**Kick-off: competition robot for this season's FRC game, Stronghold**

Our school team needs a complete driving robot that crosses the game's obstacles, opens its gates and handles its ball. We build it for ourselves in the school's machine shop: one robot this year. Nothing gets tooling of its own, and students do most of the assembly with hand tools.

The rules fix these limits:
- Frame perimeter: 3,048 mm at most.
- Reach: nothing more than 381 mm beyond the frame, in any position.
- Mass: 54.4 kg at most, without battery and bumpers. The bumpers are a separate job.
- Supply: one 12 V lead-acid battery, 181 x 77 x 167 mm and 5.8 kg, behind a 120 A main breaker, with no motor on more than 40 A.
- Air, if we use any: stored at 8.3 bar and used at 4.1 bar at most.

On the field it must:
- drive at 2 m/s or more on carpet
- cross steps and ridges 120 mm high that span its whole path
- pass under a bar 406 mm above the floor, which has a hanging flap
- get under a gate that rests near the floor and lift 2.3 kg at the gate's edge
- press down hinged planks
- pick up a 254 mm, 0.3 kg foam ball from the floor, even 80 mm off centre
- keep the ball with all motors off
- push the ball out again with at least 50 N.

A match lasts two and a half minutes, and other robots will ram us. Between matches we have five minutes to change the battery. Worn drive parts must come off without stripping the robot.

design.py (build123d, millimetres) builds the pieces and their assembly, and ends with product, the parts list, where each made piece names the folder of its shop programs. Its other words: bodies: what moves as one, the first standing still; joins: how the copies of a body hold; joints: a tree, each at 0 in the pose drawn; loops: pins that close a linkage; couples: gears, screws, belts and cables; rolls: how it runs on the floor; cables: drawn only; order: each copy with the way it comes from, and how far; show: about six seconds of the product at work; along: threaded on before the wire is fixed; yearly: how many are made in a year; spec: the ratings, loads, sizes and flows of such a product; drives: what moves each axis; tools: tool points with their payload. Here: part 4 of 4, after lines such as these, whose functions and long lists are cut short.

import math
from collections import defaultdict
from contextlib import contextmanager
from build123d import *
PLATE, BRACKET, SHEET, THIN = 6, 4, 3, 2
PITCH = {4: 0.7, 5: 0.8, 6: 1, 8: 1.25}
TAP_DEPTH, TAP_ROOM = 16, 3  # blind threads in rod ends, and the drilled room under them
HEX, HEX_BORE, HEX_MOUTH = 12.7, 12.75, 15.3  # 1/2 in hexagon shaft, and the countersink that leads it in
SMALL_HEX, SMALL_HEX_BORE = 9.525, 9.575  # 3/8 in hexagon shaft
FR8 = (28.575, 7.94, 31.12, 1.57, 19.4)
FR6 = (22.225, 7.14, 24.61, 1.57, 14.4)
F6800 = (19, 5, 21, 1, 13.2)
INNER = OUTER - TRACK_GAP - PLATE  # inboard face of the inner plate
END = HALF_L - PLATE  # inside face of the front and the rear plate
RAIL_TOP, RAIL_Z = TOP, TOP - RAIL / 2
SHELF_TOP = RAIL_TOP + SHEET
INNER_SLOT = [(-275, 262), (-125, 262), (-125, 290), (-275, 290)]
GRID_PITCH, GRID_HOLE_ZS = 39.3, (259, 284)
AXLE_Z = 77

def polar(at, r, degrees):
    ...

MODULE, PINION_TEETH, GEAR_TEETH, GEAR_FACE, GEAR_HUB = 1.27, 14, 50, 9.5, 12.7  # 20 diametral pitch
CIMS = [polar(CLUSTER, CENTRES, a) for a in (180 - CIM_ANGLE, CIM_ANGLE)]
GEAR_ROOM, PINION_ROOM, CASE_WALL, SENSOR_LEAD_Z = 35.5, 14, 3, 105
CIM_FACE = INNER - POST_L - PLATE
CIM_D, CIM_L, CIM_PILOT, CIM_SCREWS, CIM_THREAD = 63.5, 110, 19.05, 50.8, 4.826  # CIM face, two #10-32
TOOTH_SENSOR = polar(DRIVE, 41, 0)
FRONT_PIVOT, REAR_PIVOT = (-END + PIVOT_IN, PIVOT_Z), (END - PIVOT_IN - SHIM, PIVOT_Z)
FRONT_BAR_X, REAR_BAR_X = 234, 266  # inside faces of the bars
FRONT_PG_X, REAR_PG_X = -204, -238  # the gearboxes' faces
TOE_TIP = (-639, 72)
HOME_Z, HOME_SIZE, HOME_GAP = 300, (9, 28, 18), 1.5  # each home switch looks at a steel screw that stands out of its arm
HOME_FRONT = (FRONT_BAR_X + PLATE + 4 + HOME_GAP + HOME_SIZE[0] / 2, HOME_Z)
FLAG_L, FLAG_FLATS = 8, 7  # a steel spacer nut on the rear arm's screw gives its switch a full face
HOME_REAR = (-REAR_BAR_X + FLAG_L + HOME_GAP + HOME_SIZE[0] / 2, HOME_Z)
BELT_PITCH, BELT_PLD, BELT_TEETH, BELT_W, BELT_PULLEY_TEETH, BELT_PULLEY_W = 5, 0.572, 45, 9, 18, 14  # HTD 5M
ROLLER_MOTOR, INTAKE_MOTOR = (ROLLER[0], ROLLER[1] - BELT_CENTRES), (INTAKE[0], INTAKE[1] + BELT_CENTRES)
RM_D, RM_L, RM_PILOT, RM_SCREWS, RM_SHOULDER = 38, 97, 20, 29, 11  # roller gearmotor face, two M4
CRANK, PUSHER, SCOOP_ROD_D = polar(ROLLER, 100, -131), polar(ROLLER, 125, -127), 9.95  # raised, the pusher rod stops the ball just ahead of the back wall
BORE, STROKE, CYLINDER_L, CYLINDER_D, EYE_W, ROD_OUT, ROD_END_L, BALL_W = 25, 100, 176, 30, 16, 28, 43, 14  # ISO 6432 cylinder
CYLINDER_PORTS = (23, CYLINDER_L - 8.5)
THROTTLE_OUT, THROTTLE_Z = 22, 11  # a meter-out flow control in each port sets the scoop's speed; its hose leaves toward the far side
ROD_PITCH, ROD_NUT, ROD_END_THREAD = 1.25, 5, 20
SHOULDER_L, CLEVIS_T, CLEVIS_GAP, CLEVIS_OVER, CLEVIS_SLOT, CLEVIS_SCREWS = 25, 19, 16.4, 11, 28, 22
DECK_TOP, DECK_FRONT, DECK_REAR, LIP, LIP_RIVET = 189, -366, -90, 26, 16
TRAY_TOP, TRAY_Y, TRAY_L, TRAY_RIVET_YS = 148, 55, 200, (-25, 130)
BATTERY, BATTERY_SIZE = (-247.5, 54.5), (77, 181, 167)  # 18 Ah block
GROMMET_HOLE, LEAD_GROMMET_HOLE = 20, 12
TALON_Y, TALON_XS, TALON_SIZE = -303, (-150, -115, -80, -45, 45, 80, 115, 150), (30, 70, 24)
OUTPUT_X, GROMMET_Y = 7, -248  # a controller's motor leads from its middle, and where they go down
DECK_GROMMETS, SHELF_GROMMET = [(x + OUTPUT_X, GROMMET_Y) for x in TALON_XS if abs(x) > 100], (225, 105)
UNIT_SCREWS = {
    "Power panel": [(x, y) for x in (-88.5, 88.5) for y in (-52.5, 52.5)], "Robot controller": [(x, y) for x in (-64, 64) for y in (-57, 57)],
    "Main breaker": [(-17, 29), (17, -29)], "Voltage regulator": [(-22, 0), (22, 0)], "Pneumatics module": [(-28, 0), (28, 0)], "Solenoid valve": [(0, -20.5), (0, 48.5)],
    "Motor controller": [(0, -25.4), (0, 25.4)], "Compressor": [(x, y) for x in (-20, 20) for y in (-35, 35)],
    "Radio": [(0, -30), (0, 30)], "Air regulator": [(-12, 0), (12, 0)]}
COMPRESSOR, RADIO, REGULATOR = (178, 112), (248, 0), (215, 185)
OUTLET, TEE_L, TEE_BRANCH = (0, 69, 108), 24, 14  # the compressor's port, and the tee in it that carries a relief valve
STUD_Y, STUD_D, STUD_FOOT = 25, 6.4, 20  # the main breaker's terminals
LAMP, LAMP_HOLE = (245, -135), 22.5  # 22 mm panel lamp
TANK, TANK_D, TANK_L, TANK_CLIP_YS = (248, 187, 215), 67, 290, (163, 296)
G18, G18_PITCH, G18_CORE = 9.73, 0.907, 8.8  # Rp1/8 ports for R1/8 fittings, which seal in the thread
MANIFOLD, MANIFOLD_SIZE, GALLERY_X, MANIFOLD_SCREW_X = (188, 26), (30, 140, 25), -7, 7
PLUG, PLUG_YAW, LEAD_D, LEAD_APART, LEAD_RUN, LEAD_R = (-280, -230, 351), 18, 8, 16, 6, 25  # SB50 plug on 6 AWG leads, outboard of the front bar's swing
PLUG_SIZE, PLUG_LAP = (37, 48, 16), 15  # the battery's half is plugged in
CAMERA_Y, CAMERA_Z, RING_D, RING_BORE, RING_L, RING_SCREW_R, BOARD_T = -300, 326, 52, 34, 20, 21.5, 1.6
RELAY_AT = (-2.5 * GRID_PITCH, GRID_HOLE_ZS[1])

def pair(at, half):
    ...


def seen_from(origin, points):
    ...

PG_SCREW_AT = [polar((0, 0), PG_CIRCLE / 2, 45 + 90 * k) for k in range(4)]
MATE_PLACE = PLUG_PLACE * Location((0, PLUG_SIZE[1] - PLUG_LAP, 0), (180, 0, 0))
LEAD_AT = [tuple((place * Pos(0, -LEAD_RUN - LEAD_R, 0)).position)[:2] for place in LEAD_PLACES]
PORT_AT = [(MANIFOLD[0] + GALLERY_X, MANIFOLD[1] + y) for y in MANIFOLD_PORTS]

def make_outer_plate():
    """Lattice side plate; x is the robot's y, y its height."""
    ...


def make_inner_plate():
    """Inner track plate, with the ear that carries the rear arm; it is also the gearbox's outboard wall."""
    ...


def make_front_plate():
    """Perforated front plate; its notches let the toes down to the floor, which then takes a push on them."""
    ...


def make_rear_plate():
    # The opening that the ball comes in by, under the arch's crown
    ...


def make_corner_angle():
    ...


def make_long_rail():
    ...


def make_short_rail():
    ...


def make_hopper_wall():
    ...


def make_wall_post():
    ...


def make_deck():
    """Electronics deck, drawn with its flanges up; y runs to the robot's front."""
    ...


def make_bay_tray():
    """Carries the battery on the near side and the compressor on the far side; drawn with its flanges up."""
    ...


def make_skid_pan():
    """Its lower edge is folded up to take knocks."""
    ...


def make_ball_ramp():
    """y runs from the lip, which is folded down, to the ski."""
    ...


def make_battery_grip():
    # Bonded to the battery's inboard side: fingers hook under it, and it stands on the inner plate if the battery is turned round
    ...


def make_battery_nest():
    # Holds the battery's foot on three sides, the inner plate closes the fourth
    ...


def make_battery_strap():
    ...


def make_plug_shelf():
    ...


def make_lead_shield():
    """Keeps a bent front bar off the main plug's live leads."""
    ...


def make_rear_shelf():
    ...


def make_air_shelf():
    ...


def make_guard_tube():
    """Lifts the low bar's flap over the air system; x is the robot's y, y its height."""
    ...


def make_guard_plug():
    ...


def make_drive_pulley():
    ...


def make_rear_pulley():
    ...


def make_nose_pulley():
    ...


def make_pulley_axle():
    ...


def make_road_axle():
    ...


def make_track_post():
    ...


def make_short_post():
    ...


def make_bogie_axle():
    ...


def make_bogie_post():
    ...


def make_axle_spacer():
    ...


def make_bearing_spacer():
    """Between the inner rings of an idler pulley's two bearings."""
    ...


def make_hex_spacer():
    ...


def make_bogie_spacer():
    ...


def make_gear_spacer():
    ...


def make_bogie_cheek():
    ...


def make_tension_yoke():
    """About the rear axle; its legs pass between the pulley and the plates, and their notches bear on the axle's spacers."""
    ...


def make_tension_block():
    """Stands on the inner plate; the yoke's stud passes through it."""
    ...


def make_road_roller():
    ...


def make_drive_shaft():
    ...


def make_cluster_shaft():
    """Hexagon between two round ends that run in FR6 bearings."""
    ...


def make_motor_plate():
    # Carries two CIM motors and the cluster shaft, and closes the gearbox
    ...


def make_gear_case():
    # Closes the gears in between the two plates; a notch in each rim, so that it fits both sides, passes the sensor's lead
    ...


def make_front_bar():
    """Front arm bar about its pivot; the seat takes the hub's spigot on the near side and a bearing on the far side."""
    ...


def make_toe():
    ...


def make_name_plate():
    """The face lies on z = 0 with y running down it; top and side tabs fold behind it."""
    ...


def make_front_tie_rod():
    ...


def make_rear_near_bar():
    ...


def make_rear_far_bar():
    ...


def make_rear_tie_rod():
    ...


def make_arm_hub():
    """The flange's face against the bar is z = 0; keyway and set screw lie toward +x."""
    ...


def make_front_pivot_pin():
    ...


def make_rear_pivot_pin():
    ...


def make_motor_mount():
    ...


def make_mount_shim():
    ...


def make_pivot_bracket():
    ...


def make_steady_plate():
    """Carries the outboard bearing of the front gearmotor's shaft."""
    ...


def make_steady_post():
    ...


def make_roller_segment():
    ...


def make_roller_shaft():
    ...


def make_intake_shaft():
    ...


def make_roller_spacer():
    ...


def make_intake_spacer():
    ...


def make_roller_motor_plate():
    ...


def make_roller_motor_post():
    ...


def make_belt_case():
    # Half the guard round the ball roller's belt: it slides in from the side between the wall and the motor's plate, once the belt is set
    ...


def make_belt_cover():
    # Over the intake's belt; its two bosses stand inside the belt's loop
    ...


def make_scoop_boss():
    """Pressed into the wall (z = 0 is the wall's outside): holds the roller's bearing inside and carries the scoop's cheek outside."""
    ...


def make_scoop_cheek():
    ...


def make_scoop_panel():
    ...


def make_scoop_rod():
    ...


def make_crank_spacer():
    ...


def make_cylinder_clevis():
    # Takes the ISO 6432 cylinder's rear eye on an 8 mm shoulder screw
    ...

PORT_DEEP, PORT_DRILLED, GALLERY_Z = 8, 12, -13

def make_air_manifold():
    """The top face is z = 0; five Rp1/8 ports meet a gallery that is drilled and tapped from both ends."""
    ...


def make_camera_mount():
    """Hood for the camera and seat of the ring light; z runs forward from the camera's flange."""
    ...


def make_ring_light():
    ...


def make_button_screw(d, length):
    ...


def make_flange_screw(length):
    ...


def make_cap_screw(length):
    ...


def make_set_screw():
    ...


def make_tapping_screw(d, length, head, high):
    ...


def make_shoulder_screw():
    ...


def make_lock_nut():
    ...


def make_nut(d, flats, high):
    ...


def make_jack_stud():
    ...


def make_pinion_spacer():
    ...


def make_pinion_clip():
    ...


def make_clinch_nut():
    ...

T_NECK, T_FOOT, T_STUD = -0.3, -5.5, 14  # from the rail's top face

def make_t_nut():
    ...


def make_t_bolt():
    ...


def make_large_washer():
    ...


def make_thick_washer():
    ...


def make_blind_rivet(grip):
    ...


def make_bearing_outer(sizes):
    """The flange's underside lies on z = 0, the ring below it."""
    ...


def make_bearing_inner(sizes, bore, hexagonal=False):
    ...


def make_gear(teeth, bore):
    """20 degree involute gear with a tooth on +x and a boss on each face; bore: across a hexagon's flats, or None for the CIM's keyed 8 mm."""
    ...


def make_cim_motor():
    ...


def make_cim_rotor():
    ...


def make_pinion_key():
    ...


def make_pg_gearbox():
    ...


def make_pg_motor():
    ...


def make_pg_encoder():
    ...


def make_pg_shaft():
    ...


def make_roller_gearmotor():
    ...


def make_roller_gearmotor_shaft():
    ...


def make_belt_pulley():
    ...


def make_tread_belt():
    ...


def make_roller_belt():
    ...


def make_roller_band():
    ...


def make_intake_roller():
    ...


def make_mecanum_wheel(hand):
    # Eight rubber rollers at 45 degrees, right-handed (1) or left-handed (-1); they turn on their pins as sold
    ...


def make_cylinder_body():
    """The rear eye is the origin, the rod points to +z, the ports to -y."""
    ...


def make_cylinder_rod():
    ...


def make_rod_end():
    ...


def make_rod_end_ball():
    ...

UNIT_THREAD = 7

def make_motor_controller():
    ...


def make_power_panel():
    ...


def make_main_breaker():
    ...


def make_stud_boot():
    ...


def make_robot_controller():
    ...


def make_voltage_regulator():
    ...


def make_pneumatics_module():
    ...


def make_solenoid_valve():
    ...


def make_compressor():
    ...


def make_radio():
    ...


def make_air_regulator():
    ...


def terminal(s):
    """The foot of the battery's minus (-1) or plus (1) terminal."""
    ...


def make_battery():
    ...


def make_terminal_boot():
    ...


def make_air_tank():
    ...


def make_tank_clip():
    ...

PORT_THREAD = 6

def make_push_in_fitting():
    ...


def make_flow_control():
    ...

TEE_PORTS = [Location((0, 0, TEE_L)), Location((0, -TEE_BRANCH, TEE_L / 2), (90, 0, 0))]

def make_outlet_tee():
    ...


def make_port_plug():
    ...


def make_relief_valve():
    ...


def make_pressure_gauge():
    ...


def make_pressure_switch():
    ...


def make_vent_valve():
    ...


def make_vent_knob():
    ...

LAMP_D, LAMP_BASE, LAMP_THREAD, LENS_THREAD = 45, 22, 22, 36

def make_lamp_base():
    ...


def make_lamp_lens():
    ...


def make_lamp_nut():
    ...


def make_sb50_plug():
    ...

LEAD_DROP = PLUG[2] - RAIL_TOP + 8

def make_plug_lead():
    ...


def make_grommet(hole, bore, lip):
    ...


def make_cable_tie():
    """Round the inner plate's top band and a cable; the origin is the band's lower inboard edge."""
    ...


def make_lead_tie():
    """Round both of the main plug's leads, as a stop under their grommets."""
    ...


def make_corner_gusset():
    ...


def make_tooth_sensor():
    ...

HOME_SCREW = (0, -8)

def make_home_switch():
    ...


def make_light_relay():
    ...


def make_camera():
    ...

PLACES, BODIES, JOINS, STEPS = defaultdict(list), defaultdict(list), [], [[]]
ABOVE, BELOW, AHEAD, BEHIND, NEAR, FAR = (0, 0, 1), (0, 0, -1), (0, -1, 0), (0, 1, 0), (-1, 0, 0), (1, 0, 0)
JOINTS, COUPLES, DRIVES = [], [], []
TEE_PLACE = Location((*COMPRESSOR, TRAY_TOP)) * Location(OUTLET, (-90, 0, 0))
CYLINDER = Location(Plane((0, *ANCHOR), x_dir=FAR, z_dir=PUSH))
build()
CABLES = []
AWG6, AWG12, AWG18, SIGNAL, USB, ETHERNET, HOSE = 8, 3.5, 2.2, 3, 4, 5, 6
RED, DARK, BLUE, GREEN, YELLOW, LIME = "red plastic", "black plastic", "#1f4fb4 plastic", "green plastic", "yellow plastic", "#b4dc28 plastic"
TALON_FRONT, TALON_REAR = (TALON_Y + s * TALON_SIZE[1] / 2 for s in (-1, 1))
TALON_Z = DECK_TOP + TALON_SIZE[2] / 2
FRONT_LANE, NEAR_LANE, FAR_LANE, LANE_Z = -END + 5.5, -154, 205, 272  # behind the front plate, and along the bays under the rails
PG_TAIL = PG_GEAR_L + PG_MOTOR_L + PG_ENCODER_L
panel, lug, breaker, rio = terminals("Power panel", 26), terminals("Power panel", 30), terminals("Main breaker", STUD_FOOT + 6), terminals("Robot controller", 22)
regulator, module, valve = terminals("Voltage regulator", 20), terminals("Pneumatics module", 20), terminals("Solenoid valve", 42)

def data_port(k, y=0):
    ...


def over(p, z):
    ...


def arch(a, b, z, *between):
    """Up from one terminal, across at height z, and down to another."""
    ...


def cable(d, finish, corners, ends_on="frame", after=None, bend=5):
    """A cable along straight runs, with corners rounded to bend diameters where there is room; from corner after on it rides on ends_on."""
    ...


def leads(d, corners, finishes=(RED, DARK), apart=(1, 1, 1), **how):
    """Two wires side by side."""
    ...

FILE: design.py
def wire_supply():
    pole = lambda s, out=1.5: tuple(Vector(*BATTERY, TRAY_TOP) + Vector(terminal(s)) + Vector(out, 0, 7))
    mate = lambda s: [tuple((MATE_PLACE * Pos(s * LEAD_APART / 2, -PLUG_SIZE[1] / 2 - out, 0)).position) for out in (0, 24 - 5 * s)]
    cable(AWG6, RED, [*mate(1), (-165, -95, 326), (-165, 10, 334), pole(1, 50), pole(1)])
    cable(AWG6, DARK, [*mate(-1), (-181, -84, 327), (-181, -48, 327), pole(-1, 40), pole(-1)])
    black, red = (over(at, PLUG[2] - LEAD_DROP) for at in LEAD_AT)
    cable(AWG6, RED, [red, over(red, 280), breaker(-55, -STUD_Y), breaker(-STUD_D / 2, -STUD_Y)])
    cable(AWG6, RED, [breaker(0, STUD_Y + STUD_D / 2), lug(-65, -28, STUD_FOOT + 6)])
    cable(AWG6, DARK, [black, over(black, 276), over(lug(-76, 20), 256), lug(-76, 20)])
    outlet = lambda x: (x, *panel(0, -51)[1:])
    for x in [x - OUTPUT_X for x in TALON_XS[:4]]:
        leads(AWG12, [*arch(outlet(x), (x, TALON_FRONT - 18, TALON_Z), 238), (x, TALON_FRONT, TALON_Z)])
    for k, x in enumerate(TALON_XS[4:]):
        start, z = TALON_XS[k] - 19, DECK_TOP + 7 + 8 * k
        leads(AWG12, [outlet(start), over(outlet(start), 246), (start, FRONT_LANE, 246), (start + 36, FRONT_LANE, z), (x, FRONT_LANE, z), (x, TALON_FRONT, min(z, TALON_Z + 5))])
    for k, end in enumerate((rio(-60, 28), regulator(-15, 20), module(-23, -22))):
        leads(AWG18, arch(panel(80 - 12 * k, 51), end, 252 + 6 * k, (40, -112)))

def wire_motors():
    out = lambda k, z: [(TALON_XS[k] + OUTPUT_X, y, high) for y, high in ((TALON_REAR, TALON_Z), (GROMMET_Y, TALON_Z), (GROMMET_Y, z))]
    below = DECK_TOP - 29
    for k, (y, z), swing in ((0, CIMS[0], 0.85), (1, CIMS[1], 0.6), (6, CIMS[1], 0.6), (7, CIMS[0], 0.85)):
        tail = math.copysign(CIM_FACE - CIM_L, TALON_XS[k])
        leads(AWG12, [*out(k, below), (tail * swing, GROMMET_Y + 16, z), (tail * swing, y, z), (tail, y, z)])
    leads(AWG12, [*out(2, 289), (TALON_XS[2], *polar(FRONT_PIVOT, 66, -45)), (TALON_XS[2], *polar(FRONT_PIVOT, 22, -45))])
    leads(AWG12, [*out(3, LANE_Z + 4), (NEAR_LANE, -110, LANE_Z), (NEAR_LANE, -40, 242), (NEAR_LANE, 262, 242), *[(NEAR_LANE - 4, *polar(REAR_PIVOT, r, -135)) for r in (66, 23)]])
    leads(AWG12, [*out(5, 236), (215, -75, 236), (255, -50, ROLLER_MOTOR[1]), (255, -RM_D / 2, ROLLER_MOTOR[1])], apart=(-1, 1, 1))
    crossing = [(x, *REAR_PIVOT) for x in (FAR_LANE, REAR_BAR_X - 16)]  # along the pivot's axis, where the arm only twists them
    on_arm = [(REAR_BAR_X - 16, 420, 324), (190, 470, INTAKE_MOTOR[1]), (190, INTAKE_MOTOR[0] - RM_D / 2, INTAKE_MOTOR[1])]
    leads(AWG12, [*out(4, LANE_Z), (FAR_LANE, -95, LANE_Z), over(crossing[0], LANE_Z), *crossing, *on_arm], apart=(-1, 1, 1), ends_on="rear arm", after=6)
    inlet = (COMPRESSOR[0], COMPRESSOR[1] - 70, TRAY_TOP + 35)
    leads(AWG18, [module(-23, 22), over(module(-23, 22), 247), (228, -65, 247), (inlet[0], -50, inlet[2]), inlet])


def wire_signals():
    cable(SIGNAL, GREEN, arch(rio(60, -17), module(-9, 22), 255))
    cable(SIGNAL, GREEN, arch(module(-9, -22), data_port(7, -16), 232))
    for k in range(7):
        y = -16 if k % 2 else 16
        cable(SIGNAL, GREEN, arch(data_port(k, y), data_port(k + 1, y), 252 if k == 3 else 229))  # the middle hop clears the cylinder
    cable(SIGNAL, GREEN, arch(data_port(0, -16), panel(-48, -47), 226))
    front, rear = ([(face + PG_TAIL + x, *pivot) for x in (0, 18)] for face, pivot in ((FRONT_PG_X, FRONT_PIVOT), (REAR_PG_X, REAR_PIVOT)))
    cable(SIGNAL, DARK, [*front, (-36, -310, 345), (-58, -280, 330), over(data_port(2), 275), data_port(2)])
    for finishes, x in (((YELLOW, GREEN), 0), ((RED, DARK), 7)):  # the rear encoder's two channels, and its 5 V
        start = [(p[0] + x * k, p[1] + x, p[2]) for k, p in enumerate(rear)]
        way = [(-70 + x, 308 - x, 330), (-135, 308 - x, 303), (NEAR_LANE - 22 + x, 300 - x, 300), (NEAR_LANE - 24 + x, 288, 232), (NEAR_LANE - 18 + x, -40, 232), (NEAR_LANE - 18 + x, -100, 262), (-77 + x, -215, 256)]
        leads(AWG18, [*start, *way, over(data_port(3, x), 256), data_port(3, x)], finishes, apart=(0.6, -0.8, 1.4))
    for s, k in ((-1, 0), (1, 7)):
        x, y = s * (INNER - 7), TOOTH_SENSOR[0]
        tied = [(x, -75, 262), *[(2 - INNER, y, INNER_SLOT[2][1] + 10) for y in (-115, -195)]] if s < 0 else [(x, -75, 241)]
        inward = [(x, -255, 241), (x, -330, 232), (-134, -330, 231)] if s < 0 else [(270, -255, 241), (180, -262, 232)]  # the near one goes round the main breaker, whose button stays free
        cable(SIGNAL, DARK, [(x, y, AXLE_Z + 8), (x, y, SENSOR_LEAD_Z), (x, -75, SENSOR_LEAD_Z), *tied, *inward, over(data_port(k), 231), data_port(k)])
    cable(SIGNAL, DARK, [*[(HOME_FRONT[0], HOME_SIZE[2] + y - END, HOME_Z) for y in (0, 30)], over(rio(60, -34), 280), rio(60, -34)])
    round_mount = [*[(HOME_REAR[0], END - HOME_SIZE[2] - y, HOME_Z) for y in (0, 30)], (HOME_REAR[0], 298, 250)]
    cable(SIGNAL, DARK, [*round_mount, (NEAR_LANE + 2, 270, 222), (NEAR_LANE + 2, -40, 222), (NEAR_LANE + 2, -75, 245), (-100, -118, 280), over(rio(-60, 33), 280), over(rio(-60, 3), 262), rio(-60, 3)])
    leads(AWG18, [rio(60, 28), over(rio(60, 28), 290), (LAMP[0] - 9, LAMP[1], 290)])
    cable(USB, DARK, [*[(0, CAMERA_Y + y, CAMERA_Z) for y in (18, 45)], over(rio(0, 10), 295), rio(0, 10, 24)])
    relay = lambda x, y, z: (RELAY_AT[0] + x, y - END, RELAY_AT[1] + z)
    leads(AWG18, [rio(-40, -58), over(rio(-40, -58), 282), relay(-2, 54, -14), relay(-2, 25, -14)])
    leads(AWG18, [regulator(-15, -20), over(regulator(-15, -20), 232), (170, -335, 258), relay(10, 44, -24), relay(10, 25, -16)])
    leads(AWG18, [relay(28.5, 14, 14), *[(0, CAMERA_Y - y, CAMERA_Z - RING_SCREW_R) for y in (52, RING_L + BOARD_T)]], apart=(0, 0, -2.6))
    socket = lambda x: (RADIO[0] + x, RADIO[1] + 47.5, SHELF_TOP + 11)
    cable(ETHERNET, BLUE, [rio(20, 58), over(rio(20, 58), 335), (206, -105, 338), (207, 10, 346), (222, 80, 345), (socket(14)[0], 85, 330), socket(14)])
    first, second = seen_from((-4, 2), [SHELF_GROMMET])[0], seen_from((2, 4), [SHELF_GROMMET])[0]
    cable(SIGNAL, DARK, [*arch(regulator(17, 20), first, 279, (230, -90))[:-1], over(first, 335), socket(-8)])
    cable(SIGNAL, BLUE, [*arch(module(23, 22), second, 271, (214, -170))[:-1], over(second, 345), (PORT_AT[3][0] + 15, PORT_AT[3][1], 345)])
    leads(AWG18, arch(module(7, 22), valve(0, -40, 37), 242))


def plumb():
    elbows = [(TANK[0], TANK[1] + s * (TANK_L / 2 - 7), TANK[2] + 22) for s in (-1, 1)]
    inlet = (MANIFOLD[0] + GALLERY_X, MANIFOLD[1] + MANIFOLD_SIZE[1] / 2 + 19, RAIL_TOP + GALLERY_Z)
    slack = [(112, 335, 325), (112, 335, 384), (172, 335, 384)]
    cable(HOSE, LIME, [tuple((TEE_PLACE * Pos(0, 0, TEE_L + 19)).position), (COMPRESSOR[0], 312, TRAY_TOP + OUTLET[2]), *slack, over(elbows[1], 300), elbows[1]])
    cable(HOSE, LIME, [elbows[0], over(elbows[0], 268), (TANK[0], inlet[1] + 26, 268), (inlet[0], inlet[1] + 26, inlet[2]), inlet])
    cable(HOSE, LIME, arch(over(PORT_AT[4], RAIL_TOP + 19), (REGULATOR[0], REGULATOR[1] + 28, SHELF_TOP + 34), 388), bend=8)
    down = seen_from((1, -3), [SHELF_GROMMET])[0]
    cable(HOSE, LIME, [(REGULATOR[0], REGULATOR[1] - 34, SHELF_TOP + 15), over(down, 346), over(down, 262), (250, -60, 256), (274, -105, 256), over(valve(0, 14), 256), valve(0, 14)], bend=3.6)
    for start, z, high in ((valve(0, -8), CYLINDER_PORTS[0], 292), (valve(0, 36), CYLINDER_PORTS[1], 296)):
        port, clear = ((CYLINDER * Pos(THROTTLE_OUT + out, -CYLINDER_D / 2 - THROTTLE_Z, z)).position for out in (0, 22))
        cable(HOSE, LIME, [start, over(start, 266), (150, start[1] - 15, high), (80, clear.Y, high), clear, port], ends_on="cylinder", after=4)


wire_supply()
wire_motors()
wire_signals()
plumb()


# ================================================================ the product
def copies(name, piece):
    return [place * piece for place in PLACES[name]]


def made(name, material, finish="aluminium"):
    return name, {"folder": name.lower().replace(" ", "_"), "material": material, "finish": finish}


def unit_of(what, finish, grams, *threads, **more):
    return {"bought": what, "finish": finish, "grams": grams, **({"threads": list(threads)} if threads else {}), **more}


def thread(d, start, end, male=False, pitch=None):
    return {"male": male, "d": d, "pitch": pitch or PITCH[d], "from": list(start), "to": list(end)}


def m4(points, deep=UNIT_THREAD):
    return [thread(4, (*at, 0), (*at, deep)) for at in points]


ALUMINIUM, SHEET_ALLOY, HARD_ALLOY, EXTRUDED = "aluminium 6061-T6", "aluminium 5052-H32", "aluminium 7075-T6", "aluminium 6063-T6"
STAINLESS, BLACK = "stainless steel", "blackened steel"
CIM = "CIM brushed DC motor 12 V 337 W, 5310 rpm, 2.42 N m stalled"
ARM_MOTOR = "planetary gear motor PG188, RS-775 12 V 73 W, 188:1, with Hall encoder"
ROLLER_GEARMOTOR = "planetary gear motor RS-550 12 V 250 W, 16:1, 1/2 in hexagon shaft"
AIR_CYLINDER = "round air cylinder 25 x 100, ISO 6432, double-acting, adjustable cushions, 295 N at 6 bar"
ROD_END = "rod end bearing DIN ISO 12240-4 K, M10 x 1.25 female"
SIGNAL_LAMP = "robot signal light, amber LED 12 V 0.7 W, 22 mm panel mount"
SB50 = "mated pair of SB50 battery plugs with crimped 6 AWG leads, 120 A"
VENT = "vent valve R1/8 with knob, 10 bar"
PORT = thread(G18, (0, 0, 0), (0, 0, -PORT_THREAD), True, G18_PITCH)

if __name__ == "__main__":
    assembly = Compound(children=[
        *copies("Outer plate", make_outer_plate()),  # Outer plate
        *copies("Inner plate", make_inner_plate()),  # Inner plate
        *copies("Front plate", make_front_plate()),  # Front plate
        *copies("Rear plate", make_rear_plate()),  # Rear plate
        *copies("Corner angle", make_corner_angle()),  # Corner angle
        *copies("Long rail", make_long_rail()),  # Long rail
        *copies("Short rail", make_short_rail()),  # Short rail
        *copies("Hopper wall", make_hopper_wall()),  # Hopper wall
        *copies("Wall post", make_wall_post()),  # Wall post
        *copies("Deck", make_deck()),  # Deck
        *copies("Bay tray", make_bay_tray()),  # Bay tray
        *copies("Skid pan", make_skid_pan()),  # Skid pan
        *copies("Ball ramp", make_ball_ramp()),  # Ball ramp
        *copies("Battery nest", make_battery_nest()),  # Battery nest
        *copies("Battery grip", make_battery_grip()),  # Battery grip
        *copies("Battery strap", make_battery_strap()),  # Battery strap
        *copies("Plug shelf", make_plug_shelf()),  # Plug shelf
        *copies("Lead shield", make_lead_shield()),  # Lead shield
        *copies("Rear shelf", make_rear_shelf()),  # Rear shelf
        *copies("Air shelf", make_air_shelf()),  # Air shelf
        *copies("Guard tube", make_guard_tube()),  # Guard tube
        *copies("Guard plug", make_guard_plug()),  # Guard plug
        *copies("Drive pulley", make_drive_pulley()),  # Drive pulley
        *copies("Rear pulley", make_rear_pulley()),  # Rear pulley
        *copies("Nose pulley", make_nose_pulley()),  # Nose pulley
        *copies("Pulley axle", make_pulley_axle()),  # Pulley axle
        *copies("Road axle", make_road_axle()),  # Road axle
        *copies("Track post", make_track_post()),  # Track post
        *copies("Short post", make_short_post()),  # Short post
        *copies("Bogie axle", make_bogie_axle()),  # Bogie axle
        *copies("Bogie post", make_bogie_post()),  # Bogie post
        *copies("Tension yoke", make_tension_yoke()),  # Tension yoke
        *copies("Tension block", make_tension_block()),  # Tension block
        *copies("Axle spacer", make_axle_spacer()),  # Axle spacer
        *copies("Bearing spacer", make_bearing_spacer()),  # Bearing spacer
        *copies("Hex spacer", make_hex_spacer()),  # Hex spacer
        *copies("Bogie spacer", make_bogie_spacer()),  # Bogie spacer
        *copies("Gear spacer", make_gear_spacer()),  # Gear spacer
        *copies("Bogie cheek", make_bogie_cheek()),  # Bogie cheek
        *copies("Road roller", make_road_roller()),  # Road roller
        *copies("Drive shaft", make_drive_shaft()),  # Drive shaft
        *copies("Cluster shaft", make_cluster_shaft()),  # Cluster shaft
        *copies("Motor plate", make_motor_plate()),  # Motor plate
        *copies("Gear case", make_gear_case()),  # Gear case
        *copies("Front bar", make_front_bar()),  # Front bar
        *copies("Toe", make_toe()),  # Toe
        *copies("Name plate", make_name_plate()),  # Name plate
        *copies("Front tie rod", make_front_tie_rod()),  # Front tie rod
        *copies("Rear near bar", make_rear_near_bar()),  # Rear near bar
        *copies("Rear far bar", make_rear_far_bar()),  # Rear far bar
        *copies("Rear tie rod", make_rear_tie_rod()),  # Rear tie rod
        *copies("Arm hub", make_arm_hub()),  # Arm hub
        *copies("Front pivot pin", make_front_pivot_pin()),  # Front pivot pin
        *copies("Rear pivot pin", make_rear_pivot_pin()),  # Rear pivot pin
        *copies("Motor mount", make_motor_mount()),  # Motor mount
        *copies("Mount shim", make_mount_shim()),  # Mount shim
        *copies("Pivot bracket", make_pivot_bracket()),  # Pivot bracket
        *copies("Steady plate", make_steady_plate()),  # Steady plate
        *copies("Steady post", make_steady_post()),  # Steady post
        *copies("Roller segment", make_roller_segment()),  # Roller segment
        *copies("Roller shaft", make_roller_shaft()),  # Roller shaft
        *copies("Intake shaft", make_intake_shaft()),  # Intake shaft
        *copies("Roller spacer", make_roller_spacer()),  # Roller spacer
        *copies("Intake spacer", make_intake_spacer()),  # Intake spacer
        *copies("Roller motor plate", make_roller_motor_plate()),  # Roller motor plate
        *copies("Roller motor post", make_roller_motor_post()),  # Roller motor post
        *copies("Belt case", make_belt_case()),  # Belt case
        *copies("Belt cover", make_belt_cover()),  # Belt cover
        *copies("Scoop boss", make_scoop_boss()),  # Scoop boss
        *copies("Scoop cheek", make_scoop_cheek()),  # Scoop cheek
        *copies("Scoop panel", make_scoop_panel()),  # Scoop panel
        *copies("Scoop rod", make_scoop_rod()),  # Scoop rod
        *copies("Crank spacer", make_crank_spacer()),  # Crank spacer
        *copies("Cylinder clevis", make_cylinder_clevis()),  # Cylinder clevis
        *copies("Air manifold", make_air_manifold()),  # Air manifold
        *copies("Camera mount", make_camera_mount()),  # Camera mount
        *copies("Ring light", make_ring_light()),  # Ring light
        *copies("Tread belt", make_tread_belt()),  # Tread belt
        *copies("CIM motor", make_cim_motor()),  # CIM motor
        *copies("CIM rotor", make_cim_rotor()),  # CIM rotor
        *copies("Motor pinion", make_gear(PINION_TEETH, None)),  # Motor pinion
        *copies("Pinion spacer", make_pinion_spacer()),  # Pinion spacer
        *copies("Pinion key", make_pinion_key()),  # Pinion key
        *copies("Pinion clip", make_pinion_clip()),  # Pinion clip
        *copies("Cluster pinion", make_gear(PINION_TEETH, SMALL_HEX_BORE)),  # Cluster pinion
        *copies("Cluster gear", make_gear(GEAR_TEETH, SMALL_HEX_BORE)),  # Cluster gear
        *copies("Output gear", make_gear(GEAR_TEETH, HEX_BORE)),  # Output gear
        *copies("FR8 hex outer ring", make_bearing_outer(FR8)),  # FR8 hex outer ring
        *copies("FR8 hex inner ring", make_bearing_inner(FR8, HEX_BORE, True)),  # FR8 hex inner ring
        *copies("FR8 outer ring", make_bearing_outer(FR8)),  # FR8 outer ring
        *copies("FR8 inner ring", make_bearing_inner(FR8, 12.7)),  # FR8 inner ring
        *copies("FR6 outer ring", make_bearing_outer(FR6)),  # FR6 outer ring
        *copies("FR6 inner ring", make_bearing_inner(FR6, 9.525)),  # FR6 inner ring
        *copies("F6800 outer ring", make_bearing_outer(F6800)),  # F6800 outer ring
        *copies("F6800 inner ring", make_bearing_inner(F6800, 9.99)),  # F6800 inner ring
        *copies("Arm gearbox", make_pg_gearbox()),  # Arm gearbox
        *copies("Arm motor", make_pg_motor()),  # Arm motor
        *copies("Arm encoder", make_pg_encoder()),  # Arm encoder
        *copies("Arm motor shaft", make_pg_shaft()),  # Arm motor shaft
        *copies("Roller gearmotor", make_roller_gearmotor()),  # Roller gearmotor
        *copies("Roller gearmotor shaft", make_roller_gearmotor_shaft()),  # Roller gearmotor shaft
        *copies("Belt pulley", make_belt_pulley()),  # Belt pulley
        *copies("Roller belt", make_roller_belt()),  # Roller belt
        *copies("Roller band", make_roller_band()),  # Roller band
        *copies("Intake roller", make_intake_roller()),  # Intake roller
        *copies("Left mecanum wheel", make_mecanum_wheel(-1)),  # Left mecanum wheel
        *copies("Right mecanum wheel", make_mecanum_wheel(1)),  # Right mecanum wheel
        *copies("Cylinder", make_cylinder_body()),  # Cylinder
        *copies("Piston rod", make_cylinder_rod()),  # Piston rod
        *copies("Rod end", make_rod_end()),  # Rod end
        *copies("Rod end ball", make_rod_end_ball()),  # Rod end ball
        *copies("Battery", make_battery()),  # Battery
        *copies("Red boot", make_terminal_boot()),  # Red boot
        *copies("Black boot", make_terminal_boot()),  # Black boot
        *copies("Main breaker", make_main_breaker()),  # Main breaker
        *copies("Stud boot", make_stud_boot()),  # Stud boot
        *copies("Power panel", make_power_panel()),  # Power panel
        *copies("Robot controller", make_robot_controller()),  # Robot controller
        *copies("Voltage regulator", make_voltage_regulator()),  # Voltage regulator
        *copies("Pneumatics module", make_pneumatics_module()),  # Pneumatics module
        *copies("Motor controller", make_motor_controller()),  # Motor controller
        *copies("Solenoid valve", make_solenoid_valve()),  # Solenoid valve
        *copies("Compressor", make_compressor()),  # Compressor
        *copies("Radio", make_radio()),  # Radio
        *copies("Air regulator", make_air_regulator()),  # Air regulator
        *copies("Light relay", make_light_relay()),  # Light relay
        *copies("Camera", make_camera()),  # Camera
        *copies("Tooth sensor", make_tooth_sensor()),  # Tooth sensor
        *copies("Home switch", make_home_switch()),  # Home switch
        *copies("Lamp base", make_lamp_base()),  # Lamp base
        *copies("Lamp lens", make_lamp_lens()),  # Lamp lens
        *copies("Lamp nut", make_lamp_nut()),  # Lamp nut
        *copies("Main plug", make_sb50_plug()),  # Main plug
        *copies("Battery plug", make_sb50_plug()),  # Battery plug
        *copies("Red lead", make_plug_lead()),  # Red lead
        *copies("Black lead", make_plug_lead()),  # Black lead
        *copies("Lead grommet", make_grommet(LEAD_GROMMET_HOLE, LEAD_D - 0.4, 1.5)),  # Lead grommet
        *copies("Grommet", make_grommet(GROMMET_HOLE, 15, 2.5)),  # Grommet
        *copies("Cable tie", make_cable_tie()),  # Cable tie
        *copies("Lead tie", make_lead_tie()),  # Lead tie
        *copies("Corner gusset", make_corner_gusset()),  # Corner gusset
        *copies("Air tank", make_air_tank()),  # Air tank
        *copies("Tank clip", make_tank_clip()),  # Tank clip
        *copies("Push-in fitting", make_push_in_fitting()),  # Push-in fitting
        *copies("Flow control", make_flow_control()),  # Flow control
        *copies("Outlet tee", make_outlet_tee()),  # Outlet tee
        *copies("Port plug", make_port_plug()),  # Port plug
        *copies("Relief valve", make_relief_valve()),  # Relief valve
        *copies("Pressure gauge", make_pressure_gauge()),  # Pressure gauge
        *copies("Pressure switch", make_pressure_switch()),  # Pressure switch
        *copies("Vent valve", make_vent_valve()),  # Vent valve
        *copies("Vent knob", make_vent_knob()),  # Vent knob
        *copies("Screw M4x8", make_button_screw(4, 8)),  # Screw M4x8
        *copies("Screw M4x10", make_button_screw(4, 10)),  # Screw M4x10
        *copies("Screw M4x12", make_button_screw(4, 12)),  # Screw M4x12
        *copies("Screw M5x10", make_button_screw(5, 10)),  # Screw M5x10
        *copies("Screw M5x12", make_button_screw(5, 12)),  # Screw M5x12
        *copies("Screw M5x16", make_button_screw(5, 16)),  # Screw M5x16
        *copies("Screw M5x18", make_button_screw(5, 18)),  # Screw M5x18
        *copies("Screw M5x35", make_button_screw(5, 35)),  # Screw M5x35
        *copies("Screw M6x16", make_button_screw(6, 16)),  # Screw M6x16
        *copies("Black screw M5x16", make_button_screw(5, 16)),  # Black screw M5x16
        *copies("Black screw M6x12", make_button_screw(6, 12)),  # Black screw M6x12
        *copies("Black screw M6x16", make_button_screw(6, 16)),  # Black screw M6x16
        *copies("Motor screw", make_button_screw(CIM_THREAD, 12.7)),  # Motor screw
        *copies("Shaft screw", make_button_screw(6, 16)),  # Shaft screw
        *copies("Flange screw M6x12", make_flange_screw(12)),  # Flange screw M6x12
        *copies("Flange screw M6x16", make_flange_screw(16)),  # Flange screw M6x16
        *copies("Cap screw M4x6", make_cap_screw(6)),  # Cap screw M4x6
        *copies("Cap screw M4x12", make_cap_screw(12)),  # Cap screw M4x12
        *copies("Cap screw M4x20", make_cap_screw(20)),  # Cap screw M4x20
        *copies("Set screw M4x6", make_set_screw()),  # Set screw M4x6
        *copies("Tapping screw 2.9", make_tapping_screw(2.9, 9.5, 5.6, 2.2)),  # Tapping screw 2.9
        *copies("Tapping screw 4.2", make_tapping_screw(4.2, 16, 8, 3.1)),  # Tapping screw 4.2
        *copies("Shoulder screw", make_shoulder_screw()),  # Shoulder screw
        *copies("Lock nut M5", make_lock_nut()),  # Lock nut M5
        *copies("Rod nut", make_nut(10, 16, ROD_NUT)),  # Rod nut
        *copies("Nut M6", make_nut(6, 10, 5.2)),  # Nut M6
        *copies("Flag nut", make_nut(4, FLAG_FLATS, FLAG_L)),  # Flag nut
        *copies("Jack stud", make_jack_stud()),  # Jack stud
        *copies("Clinch nut M4", make_clinch_nut()),  # Clinch nut M4
        *copies("T-nut", make_t_nut()),  # T-nut
        *copies("T-bolt", make_t_bolt()),  # T-bolt
        *copies("Large washer", make_large_washer()),  # Large washer
        *copies("Thick washer", make_thick_washer()),  # Thick washer
        *copies("Scoop rivet", make_blind_rivet(SHEET + BRACKET)),  # Scoop rivet
        *copies("Rivet 4.8x12", make_blind_rivet(PLATE + THIN)),  # Rivet 4.8x12
        *copies("Rivet 4.8x14", make_blind_rivet(PLATE + SHEET)),  # Rivet 4.8x14
    ])

product = {
    "name": "Tracked FRC robot, Team 935, 2016",
    "yearly": 1,
    "pieces": {
        **dict([
            made("Outer plate", ALUMINIUM),
            made("Inner plate", ALUMINIUM),
            made("Front plate", ALUMINIUM),
            made("Rear plate", ALUMINIUM),
            made("Corner angle", ALUMINIUM),
            made("Long rail", EXTRUDED),
            made("Short rail", EXTRUDED),
            made("Hopper wall", ALUMINIUM),
            made("Wall post", ALUMINIUM),
            made("Deck", SHEET_ALLOY),
            made("Bay tray", SHEET_ALLOY),
            made("Skid pan", SHEET_ALLOY),
            made("Ball ramp", SHEET_ALLOY),
            made("Battery nest", ALUMINIUM),
            made("Battery grip", SHEET_ALLOY),
            made("Battery strap", ALUMINIUM),
            made("Plug shelf", ALUMINIUM),
            made("Lead shield", "PETG", "black plastic"),
            made("Rear shelf", ALUMINIUM),
            made("Air shelf", ALUMINIUM),
            made("Guard tube", "mild steel S235", "zinc steel"),
            made("Guard plug", ALUMINIUM),
            made("Drive pulley", ALUMINIUM),
            made("Rear pulley", ALUMINIUM),
            made("Nose pulley", ALUMINIUM),
            made("Pulley axle", HARD_ALLOY),
            made("Road axle", HARD_ALLOY),
            made("Track post", ALUMINIUM),
            made("Short post", ALUMINIUM),
            made("Bogie axle", HARD_ALLOY),
            made("Bogie post", HARD_ALLOY),
            made("Tension yoke", ALUMINIUM),
            made("Tension block", ALUMINIUM),
            made("Axle spacer", ALUMINIUM),
            made("Bearing spacer", ALUMINIUM),
            made("Hex spacer", ALUMINIUM),
            made("Bogie spacer", ALUMINIUM),
            made("Gear spacer", ALUMINIUM),
            made("Bogie cheek", ALUMINIUM),
            made("Road roller", ALUMINIUM),
            made("Drive shaft", HARD_ALLOY),
            made("Cluster shaft", HARD_ALLOY),
            made("Motor plate", ALUMINIUM),
            made("Gear case", "PETG", "black plastic"),
            made("Front bar", ALUMINIUM),
            made("Toe", ALUMINIUM),
            made("Name plate", SHEET_ALLOY),
            made("Front tie rod", HARD_ALLOY),
            made("Rear near bar", ALUMINIUM),
            made("Rear far bar", ALUMINIUM),
            made("Rear tie rod", HARD_ALLOY),
            made("Arm hub", HARD_ALLOY),
            made("Front pivot pin", "stainless steel 303", "stainless steel"),
            made("Rear pivot pin", "stainless steel 303", "stainless steel"),
            made("Motor mount", SHEET_ALLOY),
            made("Mount shim", SHEET_ALLOY),
            made("Pivot bracket", SHEET_ALLOY),
            made("Steady plate", ALUMINIUM),
            made("Steady post", ALUMINIUM),
            made("Roller segment", "acetal (POM)", "white plastic"),
            made("Roller shaft", HARD_ALLOY),
            made("Intake shaft", HARD_ALLOY),
            made("Roller spacer", ALUMINIUM),
            made("Intake spacer", ALUMINIUM),
            made("Roller motor plate", ALUMINIUM),
            made("Roller motor post", ALUMINIUM),
            made("Belt case", "PETG", "black plastic"),
            made("Belt cover", "PETG", "black plastic"),
            made("Scoop boss", "phosphor bronze", "bronze"),
            made("Scoop cheek", ALUMINIUM),
            made("Scoop panel", SHEET_ALLOY),
            made("Scoop rod", HARD_ALLOY),
            made("Crank spacer", ALUMINIUM),
            made("Cylinder clevis", ALUMINIUM),
            made("Air manifold", ALUMINIUM),
            made("Camera mount", "PETG", "white plastic"),
            made("Ring light", "FR4", "white plastic"),
        ]),
        "Tread belt": unit_of("toothed tread belt HTD 8M, 50 wide, 209 teeth, 6.5 mm guide rib, herringbone back", "#b9a784 rubber", 640, material="rubber", flexible=True),
        "CIM motor": unit_of(CIM, "black paint", 870, *[thread(CIM_THREAD, (*at, 0), (*at, -9.5), pitch=0.794) for at in pair((0, 0), (CIM_SCREWS / 2, 0))]),
        "CIM rotor": unit_of(CIM, "steel", 400),
        "Motor pinion": unit_of("spur gear 14 teeth, 20 DP, 8 mm keyed bore, hardened steel", "steel", 17, material="steel"),
        "Pinion spacer": unit_of("spacer sleeve 8.2 x 12 x 5, nylon", "white plastic", 0.4, material="pa66"),
        "Pinion key": unit_of("parallel key DIN 6885 B 2 x 2 x 12, steel", "steel", 0.4, material="steel C45"),
        "Pinion clip": unit_of("push-on retaining ring for an 8 mm shaft, spring steel", BLACK, 0.4, material="spring steel"),
        "Cluster pinion": unit_of("spur gear 14 teeth, 20 DP, 3/8 in hexagon bore, hardened steel", "steel", 14, material="steel"),
        "Cluster gear": unit_of("spur gear 50 teeth, 20 DP, 3/8 in hexagon bore, hard anodised 7075", "dark grey aluminium", 82, material="aluminium 7075-T6"),
        "Output gear": unit_of("spur gear 50 teeth, 20 DP, 1/2 in hexagon bore, hardened steel", "steel", 225, material="steel"),
        "FR8 hex outer ring": unit_of("flanged ball bearing FR8ZZ, 1/2 in hexagon bore", "steel", 15, material="bearing steel"),
        "FR8 hex inner ring": unit_of("flanged ball bearing FR8ZZ, 1/2 in hexagon bore", "steel", 8, material="bearing steel"),
        "FR8 outer ring": unit_of("flanged ball bearing FR8ZZ, 12.7 x 28.575 x 7.94", "steel", 15, material="bearing steel"),
        "FR8 inner ring": unit_of("flanged ball bearing FR8ZZ, 12.7 x 28.575 x 7.94", "steel", 9, material="bearing steel"),
        "FR6 outer ring": unit_of("flanged ball bearing FR6ZZ, 9.525 x 22.225 x 7.14", "steel", 8, material="bearing steel"),
        "FR6 inner ring": unit_of("flanged ball bearing FR6ZZ, 9.525 x 22.225 x 7.14", "steel", 4, material="bearing steel"),
        "F6800 outer ring": unit_of("flanged ball bearing F6800ZZ, 10 x 19 x 5", "steel", 4, material="bearing steel"),
        "F6800 inner ring": unit_of("flanged ball bearing F6800ZZ, 10 x 19 x 5", "steel", 2, material="bearing steel"),
        "Arm gearbox": unit_of(ARM_MOTOR, "#cfc6a4 nickel", 440, *m4(PG_SCREW_AT, -8)),
        "Arm motor": unit_of(ARM_MOTOR, "#c9ced2 paint", 340),
        "Arm encoder": unit_of(ARM_MOTOR, "#16302a plastic", 25),
        "Arm motor shaft": unit_of(ARM_MOTOR, "steel", 80),
        "Roller gearmotor": unit_of(ROLLER_GEARMOTOR, "zinc steel", 390, *m4(pair((0, 0), (RM_SCREWS / 2, 0)), -8)),
        "Roller gearmotor shaft": unit_of(ROLLER_GEARMOTOR, "steel", 60, thread(6, (0, 0, RM_SHOULDER + BELT_PULLEY_W), (0, 0, RM_SHOULDER + BELT_PULLEY_W - TAP_DEPTH))),
        "Belt pulley": unit_of("timing pulley HTD 5M, 18 teeth, 9 wide, 1/2 in hexagon bore", "aluminium", 18, material="aluminium"),
        "Roller belt": unit_of("timing belt round-tooth 5 mm, 9 wide, endless, 225 long, 45 teeth", "black rubber", 7, material="rubber", flexible=True),
        "Roller band": unit_of("rubber grip band 46 x 50 x 6", "black rubber", 2, material="rubber"),
        "Intake roller": unit_of("fluted polyurethane roller 50 x 60, 1/2 in hexagon bore", "dark grey rubber", 110, material="polyurethane"),
        "Left mecanum wheel": unit_of("mecanum intake wheel 50 x 25, left hand, 1/2 in hexagon bore", "black plastic", 36),
        "Right mecanum wheel": unit_of("mecanum intake wheel 50 x 25, right hand, 1/2 in hexagon bore", "black plastic", 36),
        "Cylinder": unit_of(AIR_CYLINDER, STAINLESS, 230, *[thread(G18, (0, -CYLINDER_D / 2, z), (0, 7 - CYLINDER_D / 2, z), pitch=G18_PITCH) for z in CYLINDER_PORTS]),
        "Piston rod": unit_of(AIR_CYLINDER, "chrome", 140, thread(10, (0, 0, CYLINDER_L + ROD_OUT + 22), (0, 0, CYLINDER_L + ROD_OUT), True, ROD_PITCH)),
        "Rod end": unit_of(ROD_END, "zinc steel", 55, thread(10, (0, 0, -ROD_END_L), (0, 0, ROD_END_THREAD - ROD_END_L), pitch=ROD_PITCH)),
        "Rod end ball": unit_of(ROD_END, "chrome", 17),
        "Battery": unit_of("sealed lead-acid battery 12 V 18 Ah", "light grey plastic", 5800),
        "Red boot": unit_of("insulating boot for a battery terminal", "red rubber", 4, material="rubber", flexible=True),
        "Black boot": unit_of("insulating boot for a battery terminal", "black rubber", 4, material="rubber", flexible=True),
        "Main breaker": unit_of("main circuit breaker and switch 12 V 120 A", "black plastic", 120),
        "Stud boot": unit_of("insulating boot for a 1/4 in stud terminal", "red rubber", 3, material="rubber", flexible=True),
        "Power panel": unit_of("power distribution panel 12 V 120 A, with 20 to 40 A breakers and covered terminals", "dark grey plastic", 680),
        "Robot controller": unit_of("roboRIO robot controller 12 V 5 W", "grey plastic", 330),
        "Voltage regulator": unit_of("voltage regulator module 12 V 2 A and 5 V 2 A", "black plastic", 51),
        "Pneumatics module": unit_of("pneumatics control module 12 V 17 A", "black plastic", 62),
        "Motor controller": unit_of("Talon SRX motor controller 12 V 60 A, 100 A peak, CAN", "dark grey aluminium", 105),
        "Solenoid valve": unit_of("5/2 solenoid valve 12 V 1 W with push-in ports, 10 bar", "light grey plastic", 220),
        "Compressor": unit_of("air compressor 12 V 120 W, 8.3 bar, with check valve", "dark grey aluminium", 1090, *m4(UNIT_SCREWS["Compressor"]),
                              thread(G18, OUTLET, (OUTLET[0], OUTLET[1] - UNIT_THREAD, OUTLET[2]), pitch=G18_PITCH)),
        "Radio": unit_of("wireless bridge 12 V 6 W", "white plastic", 150, *m4(UNIT_SCREWS["Radio"])),
        "Air regulator": unit_of("air regulator set to 4.1 bar, with gauge and push-in ports", "black plastic", 170, *m4(UNIT_SCREWS["Air regulator"])),
        "Light relay": unit_of("Spike relay module 12 V 20 A", "#2f6fc4 plastic", 50, *m4(pair((0, 0), (GRID_PITCH / 2, 0)))),
        "Camera": unit_of("USB camera module 5 V 1 W", "black plastic", 45),
        "Tooth sensor": unit_of("Hall speed and direction sensor 5 V, for steel teeth, 1 mm gap", "black plastic", 8, *m4([(0, 0)])),
        "Home switch": unit_of("inductive proximity sensor 5 V, flat, 2.5 mm on steel", "black plastic", 12, *m4([HOME_SCREW])),
        "Lamp base": unit_of(SIGNAL_LAMP, "black plastic", 45, thread(LAMP_THREAD, (0, 0, 0), (0, 0, -14), True, 1.5), thread(LENS_THREAD, (0, 0, LAMP_BASE), (0, 0, LAMP_BASE + 5), True, 1.5)),
        "Lamp lens": unit_of(SIGNAL_LAMP, "#f07818 plastic", 20, thread(LENS_THREAD, (0, 0, LAMP_BASE), (0, 0, LAMP_BASE + 7), pitch=1.5)),
        "Lamp nut": unit_of("panel nut M22 x 1.5, nylon", "black plastic", 3, thread(LAMP_THREAD, (0, 0, 0), (0, 0, 7), pitch=1.5)),
        "Main plug": unit_of(SB50, "#f08cb4 plastic", 45),
        "Battery plug": unit_of(SB50, "#f08cb4 plastic", 45),
        "Red lead": unit_of(SB50, "red plastic", 14),
        "Black lead": unit_of(SB50, "black plastic", 14),
        "Lead grommet": unit_of("cable grommet, 12 mm hole, 7.6 mm bore, 3 mm groove", "black rubber", 1, material="rubber", flexible=True),
        "Grommet": unit_of("cable grommet, 20 mm hole, 15 mm bore, 3 mm groove", "black rubber", 2, material="rubber", flexible=True),
        "Cable tie": unit_of("cable tie 4.8 x 200, nylon, 220 N", "black plastic", 1, material="pa66", flexible=True),
        "Lead tie": unit_of("cable tie 4.8 x 200, nylon, 220 N", "black plastic", 1, material="pa66", flexible=True),
        "Corner gusset": unit_of("die-cast corner gusset for 25 mm profile", "aluminium", 12, material="aluminium"),
        "Air tank": unit_of("polypropylene air tank 574 ml, 8.6 bar, with push-in elbows", "white plastic", 290),
        "Tank clip": unit_of("nylon clip for a 67 mm air tank, M5 insert", "black plastic", 18, thread(5, (INNER - TANK[0], 0, 0), (INNER - TANK[0] - 7, 0, 0))),
        "Push-in fitting": unit_of("push-in pneumatic fitting R1/8 with thread sealant, 6 mm tube, straight, 10 bar", "brass", 14, PORT),
        "Flow control": unit_of("one-way flow control fitting R1/8 with thread sealant, 6 mm tube, swivel elbow, meter-out, locking knob, 10 bar", "brass", 20, PORT),

        "Outlet tee": unit_of("pipe tee R1/8 male, two Rp1/8 female, with thread sealant, 10 bar", "brass", 25, PORT,
                              *[thread(G18, port.position, (port * Pos(0, 0, -UNIT_THREAD)).position, pitch=G18_PITCH) for port in TEE_PORTS]),
        "Port plug": unit_of("screw plug R1/8 with thread sealant", "brass", 8, PORT),
        "Relief valve": unit_of("relief valve R1/8, 8.6 bar", "brass", 40, PORT),
        "Pressure gauge": unit_of("pressure gauge R1/8, 25 mm, 0 to 11 bar", "steel", 35, PORT),
        "Pressure switch": unit_of("pressure switch R1/8, 6.5 to 8.3 bar, 12 V", "black plastic", 70, PORT),
        "Vent valve": unit_of(VENT, "brass", 35, PORT),
        "Vent knob": unit_of(VENT, "red plastic", 3),
        "Screw M4x8": {"bought": "ISO7380 M4x8", "finish": STAINLESS},
        "Screw M4x10": {"bought": "ISO7380 M4x10", "finish": STAINLESS},
        "Screw M4x12": {"bought": "ISO7380 M4x12", "finish": STAINLESS},
        "Screw M5x10": {"bought": "ISO7380 M5x10", "finish": STAINLESS},
        "Screw M5x12": {"bought": "ISO7380 M5x12", "finish": STAINLESS},
        "Screw M5x16": {"bought": "ISO7380 M5x16", "finish": STAINLESS},
        "Screw M5x18": {"bought": "ISO7380 M5x18", "finish": STAINLESS},
        "Screw M5x35": {"bought": "ISO7380 M5x35", "finish": STAINLESS},
        "Screw M6x16": {"bought": "ISO7380 M6x16", "finish": STAINLESS},
        "Black screw M5x16": {"bought": "ISO7380 M5x16", "finish": BLACK},
        "Black screw M6x12": {"bought": "ISO7380 M6x12", "finish": BLACK},
        "Black screw M6x16": {"bought": "ISO7380 M6x16", "finish": BLACK},
        "Motor screw": unit_of("button head screw #10-32 x 1/2 in", BLACK, 2, thread(CIM_THREAD, (0, 0, 0), (0, 0, -12.7), True, 0.794)),
        "Shaft screw": unit_of("button head screw M6 x 16 with a nylon locking patch, DIN 267-28", BLACK, 4, thread(6, (0, 0, 0), (0, 0, -16), True)),
        "Flange screw M6x12": unit_of("flanged button head screw ISO 7380-2, M6 x 12, class 10.9", BLACK, 4, thread(6, (0, 0, 0), (0, 0, -12), True)),
        "Flange screw M6x16": unit_of("flanged button head screw ISO 7380-2, M6 x 16, class 10.9", BLACK, 5, thread(6, (0, 0, 0), (0, 0, -16), True)),
        "Cap screw M4x6": {"bought": "ISO4762 M4x6", "finish": BLACK},
        "Cap screw M4x12": {"bought": "ISO4762 M4x12", "finish": BLACK},
        "Cap screw M4x20": {"bought": "ISO4762 M4x20", "finish": BLACK},
        "Set screw M4x6": {"bought": "ISO4026 M4x6", "finish": BLACK},
        "Tapping screw 2.9": {"bought": "TAPPING 2.9x9.5", "finish": "zinc steel"},
        "Tapping screw 4.2": {"bought": "TAPPING 4.2x16", "finish": "zinc steel"},
        "Shoulder screw": unit_of("socket shoulder screw, 8 mm shoulder 25 long, M6", BLACK, 16, thread(6, (0, 0, -SHOULDER_L), (0, 0, -SHOULDER_L - 9), True)),
        "Lock nut M5": {"bought": "ISO7040 M5", "finish": STAINLESS},
        "Rod nut": {"bought": "ISO4035 M10x1.25", "finish": "zinc steel"},
        "Nut M6": {"bought": "ISO4032 M6", "finish": "zinc steel"},
        "Flag nut": unit_of("hexagon spacer nut M4 x 8, 7 across flats, threaded through, zinc steel", "zinc steel", 2, *m4([(0, 0)], FLAG_L), material="mild steel"),
        "Jack stud": {"bought": "ROD M6x100", "finish": "zinc steel"},
        "Clinch nut M4": {"bought": "CLINCH M4", "finish": "zinc steel"},
        "T-nut": unit_of("sliding nut M5 for a 6.4 mm slot", "zinc steel", 4, thread(5, (0, 0, T_NECK), (0, 0, T_FOOT)), material="steel"),
        "T-bolt": unit_of("sliding stud M5 x 16 for a 6.4 mm slot", "zinc steel", 7, thread(5, (0, 0, T_STUD), (0, 0, 0), True), material="steel"),
        "Large washer": unit_of("large or penny washer ISO7093 M6, 18 x 1.6, zinc steel", "zinc steel", 2.8, material="mild steel"),
        "Thick washer": unit_of("heavy washer DIN 7349 M6, 17 x 3, zinc steel", "zinc steel", 4.6, material="mild steel"),
        "Scoop rivet": unit_of("blind rivet DIN 7337 A 4.8 x 12, aluminium with steel mandrel", "aluminium", 1.3, set=True),
        "Rivet 4.8x12": unit_of("blind rivet DIN 7337 A 4.8 x 12, aluminium with steel mandrel", "aluminium", 1.3, set=True),
        "Rivet 4.8x14": unit_of("blind rivet DIN 7337 A 4.8 x 14, aluminium with steel mandrel", "aluminium", 1.3, set=True),
    },
    "bodies": dict(BODIES),
    "joins": JOINS,
    "joints": JOINTS,
    "couples": COUPLES,
    "loops": [{"between": ["piston", "scoop"], "at": [0, *CRANK], "axis": [1, 0, 0]}],
    "drives": DRIVES,
    "rolls": {"along": list(AHEAD), "wheels": [["near tread", "Drive pulley-1"], ["far tread", "Drive pulley-2"]]},  # it runs on the treads round them
    "tools": [{"on": "Toe-1", "at": [-FRONT_BAR_X + PLATE / 2, *TOE_TIP], "payload_kg": 2.3}, {"on": "Scoop rod-2", "at": [0, *PUSHER], "payload_kg": 0.3}],
    # Supply: the 12 V 18 Ah battery, over the SB50 pair on top and the 120 A main breaker (the switch that cuts everything), to the power panel.
    #   There is no other way in: the battery is unplugged and lifted out to be charged. The frame carries no current.
    # 12 V, 40 A each, 12 AWG: eight Talon SRX (60 A, 100 A peak, current-limited), from near to far: two near tread CIMs, front arm,
    #   rear arm, intake, ball roller, two far tread CIMs. They brake by shorting the windings; there are no other brakes.
    # 12 V, 10 A: roboRIO, which feeds the signal lamp, the USB camera (5 V), the light relay's coil and both home switches (5 V).
    # 12 V, 20 A: voltage regulator (12 V 2 A for the radio, and over the relay for the ring light) and pneumatics module
    #   (compressor 10 A, valve coil, pressure switch).
    # Signals: CAN from the roboRIO over the pneumatics module and the eight controllers to the power panel; each arm's encoder and each
    #   tread's tooth sensor (four cores: 5 V, ground, A, B) to its controller's data port; Ethernet to the radio, over which the driver's stop button disables all drives.
    # Air: compressor, tank and manifold at 8.3 bar, with 8.6 bar relief valves screwed to the compressor and to the manifold; regulator, valve and cylinder at 4.1 bar; 6 mm hose.
    #   The flow controls on the cylinder throttle its exhaust both ways, and are locked at about 0.17 s out and 0.3 s back.
    "cables": CABLES,
    "order": STEPS[0],
    "show": [
        {"move": {"roll": 250}, "seconds": 1},  # the toes go under the gate
        {"move": {"front arm": 110, "rear arm": 120, "roll": 400}, "seconds": 1.4},  # and lift it
        {"move": {"rear arm": 0, "front arm": 30, "piston": STROKE}, "seconds": 1},  # the intake comes down and the scoop opens
        {"move": {"roll": 0, "intake": -3600}, "seconds": 1.2},  # it backs onto a ball, centres it and drives it over the lip
        {"move": {"piston": 0, "ball roller": -360}, "seconds": 0.6},  # the scoop shuts behind the ball, and the roller draws it onto the pusher rod
        {"move": {"piston": STROKE, "ball roller": 1800, "intake": 0}, "seconds": 0.6},  # the rollers reverse and the scoop kicks it out into the low goal
        {"move": {"piston": 0, "front arm": 0}, "seconds": 0.7},
    ],
    "spec": {
        "grams": 50000,
        "volts": 12,
        "work": [{"drive": "piston", "by": "fluid", "out": "scoop", "travel": 60, "newtons": 7000, "rated": 200}],  # 50 N on the ball
    },
}
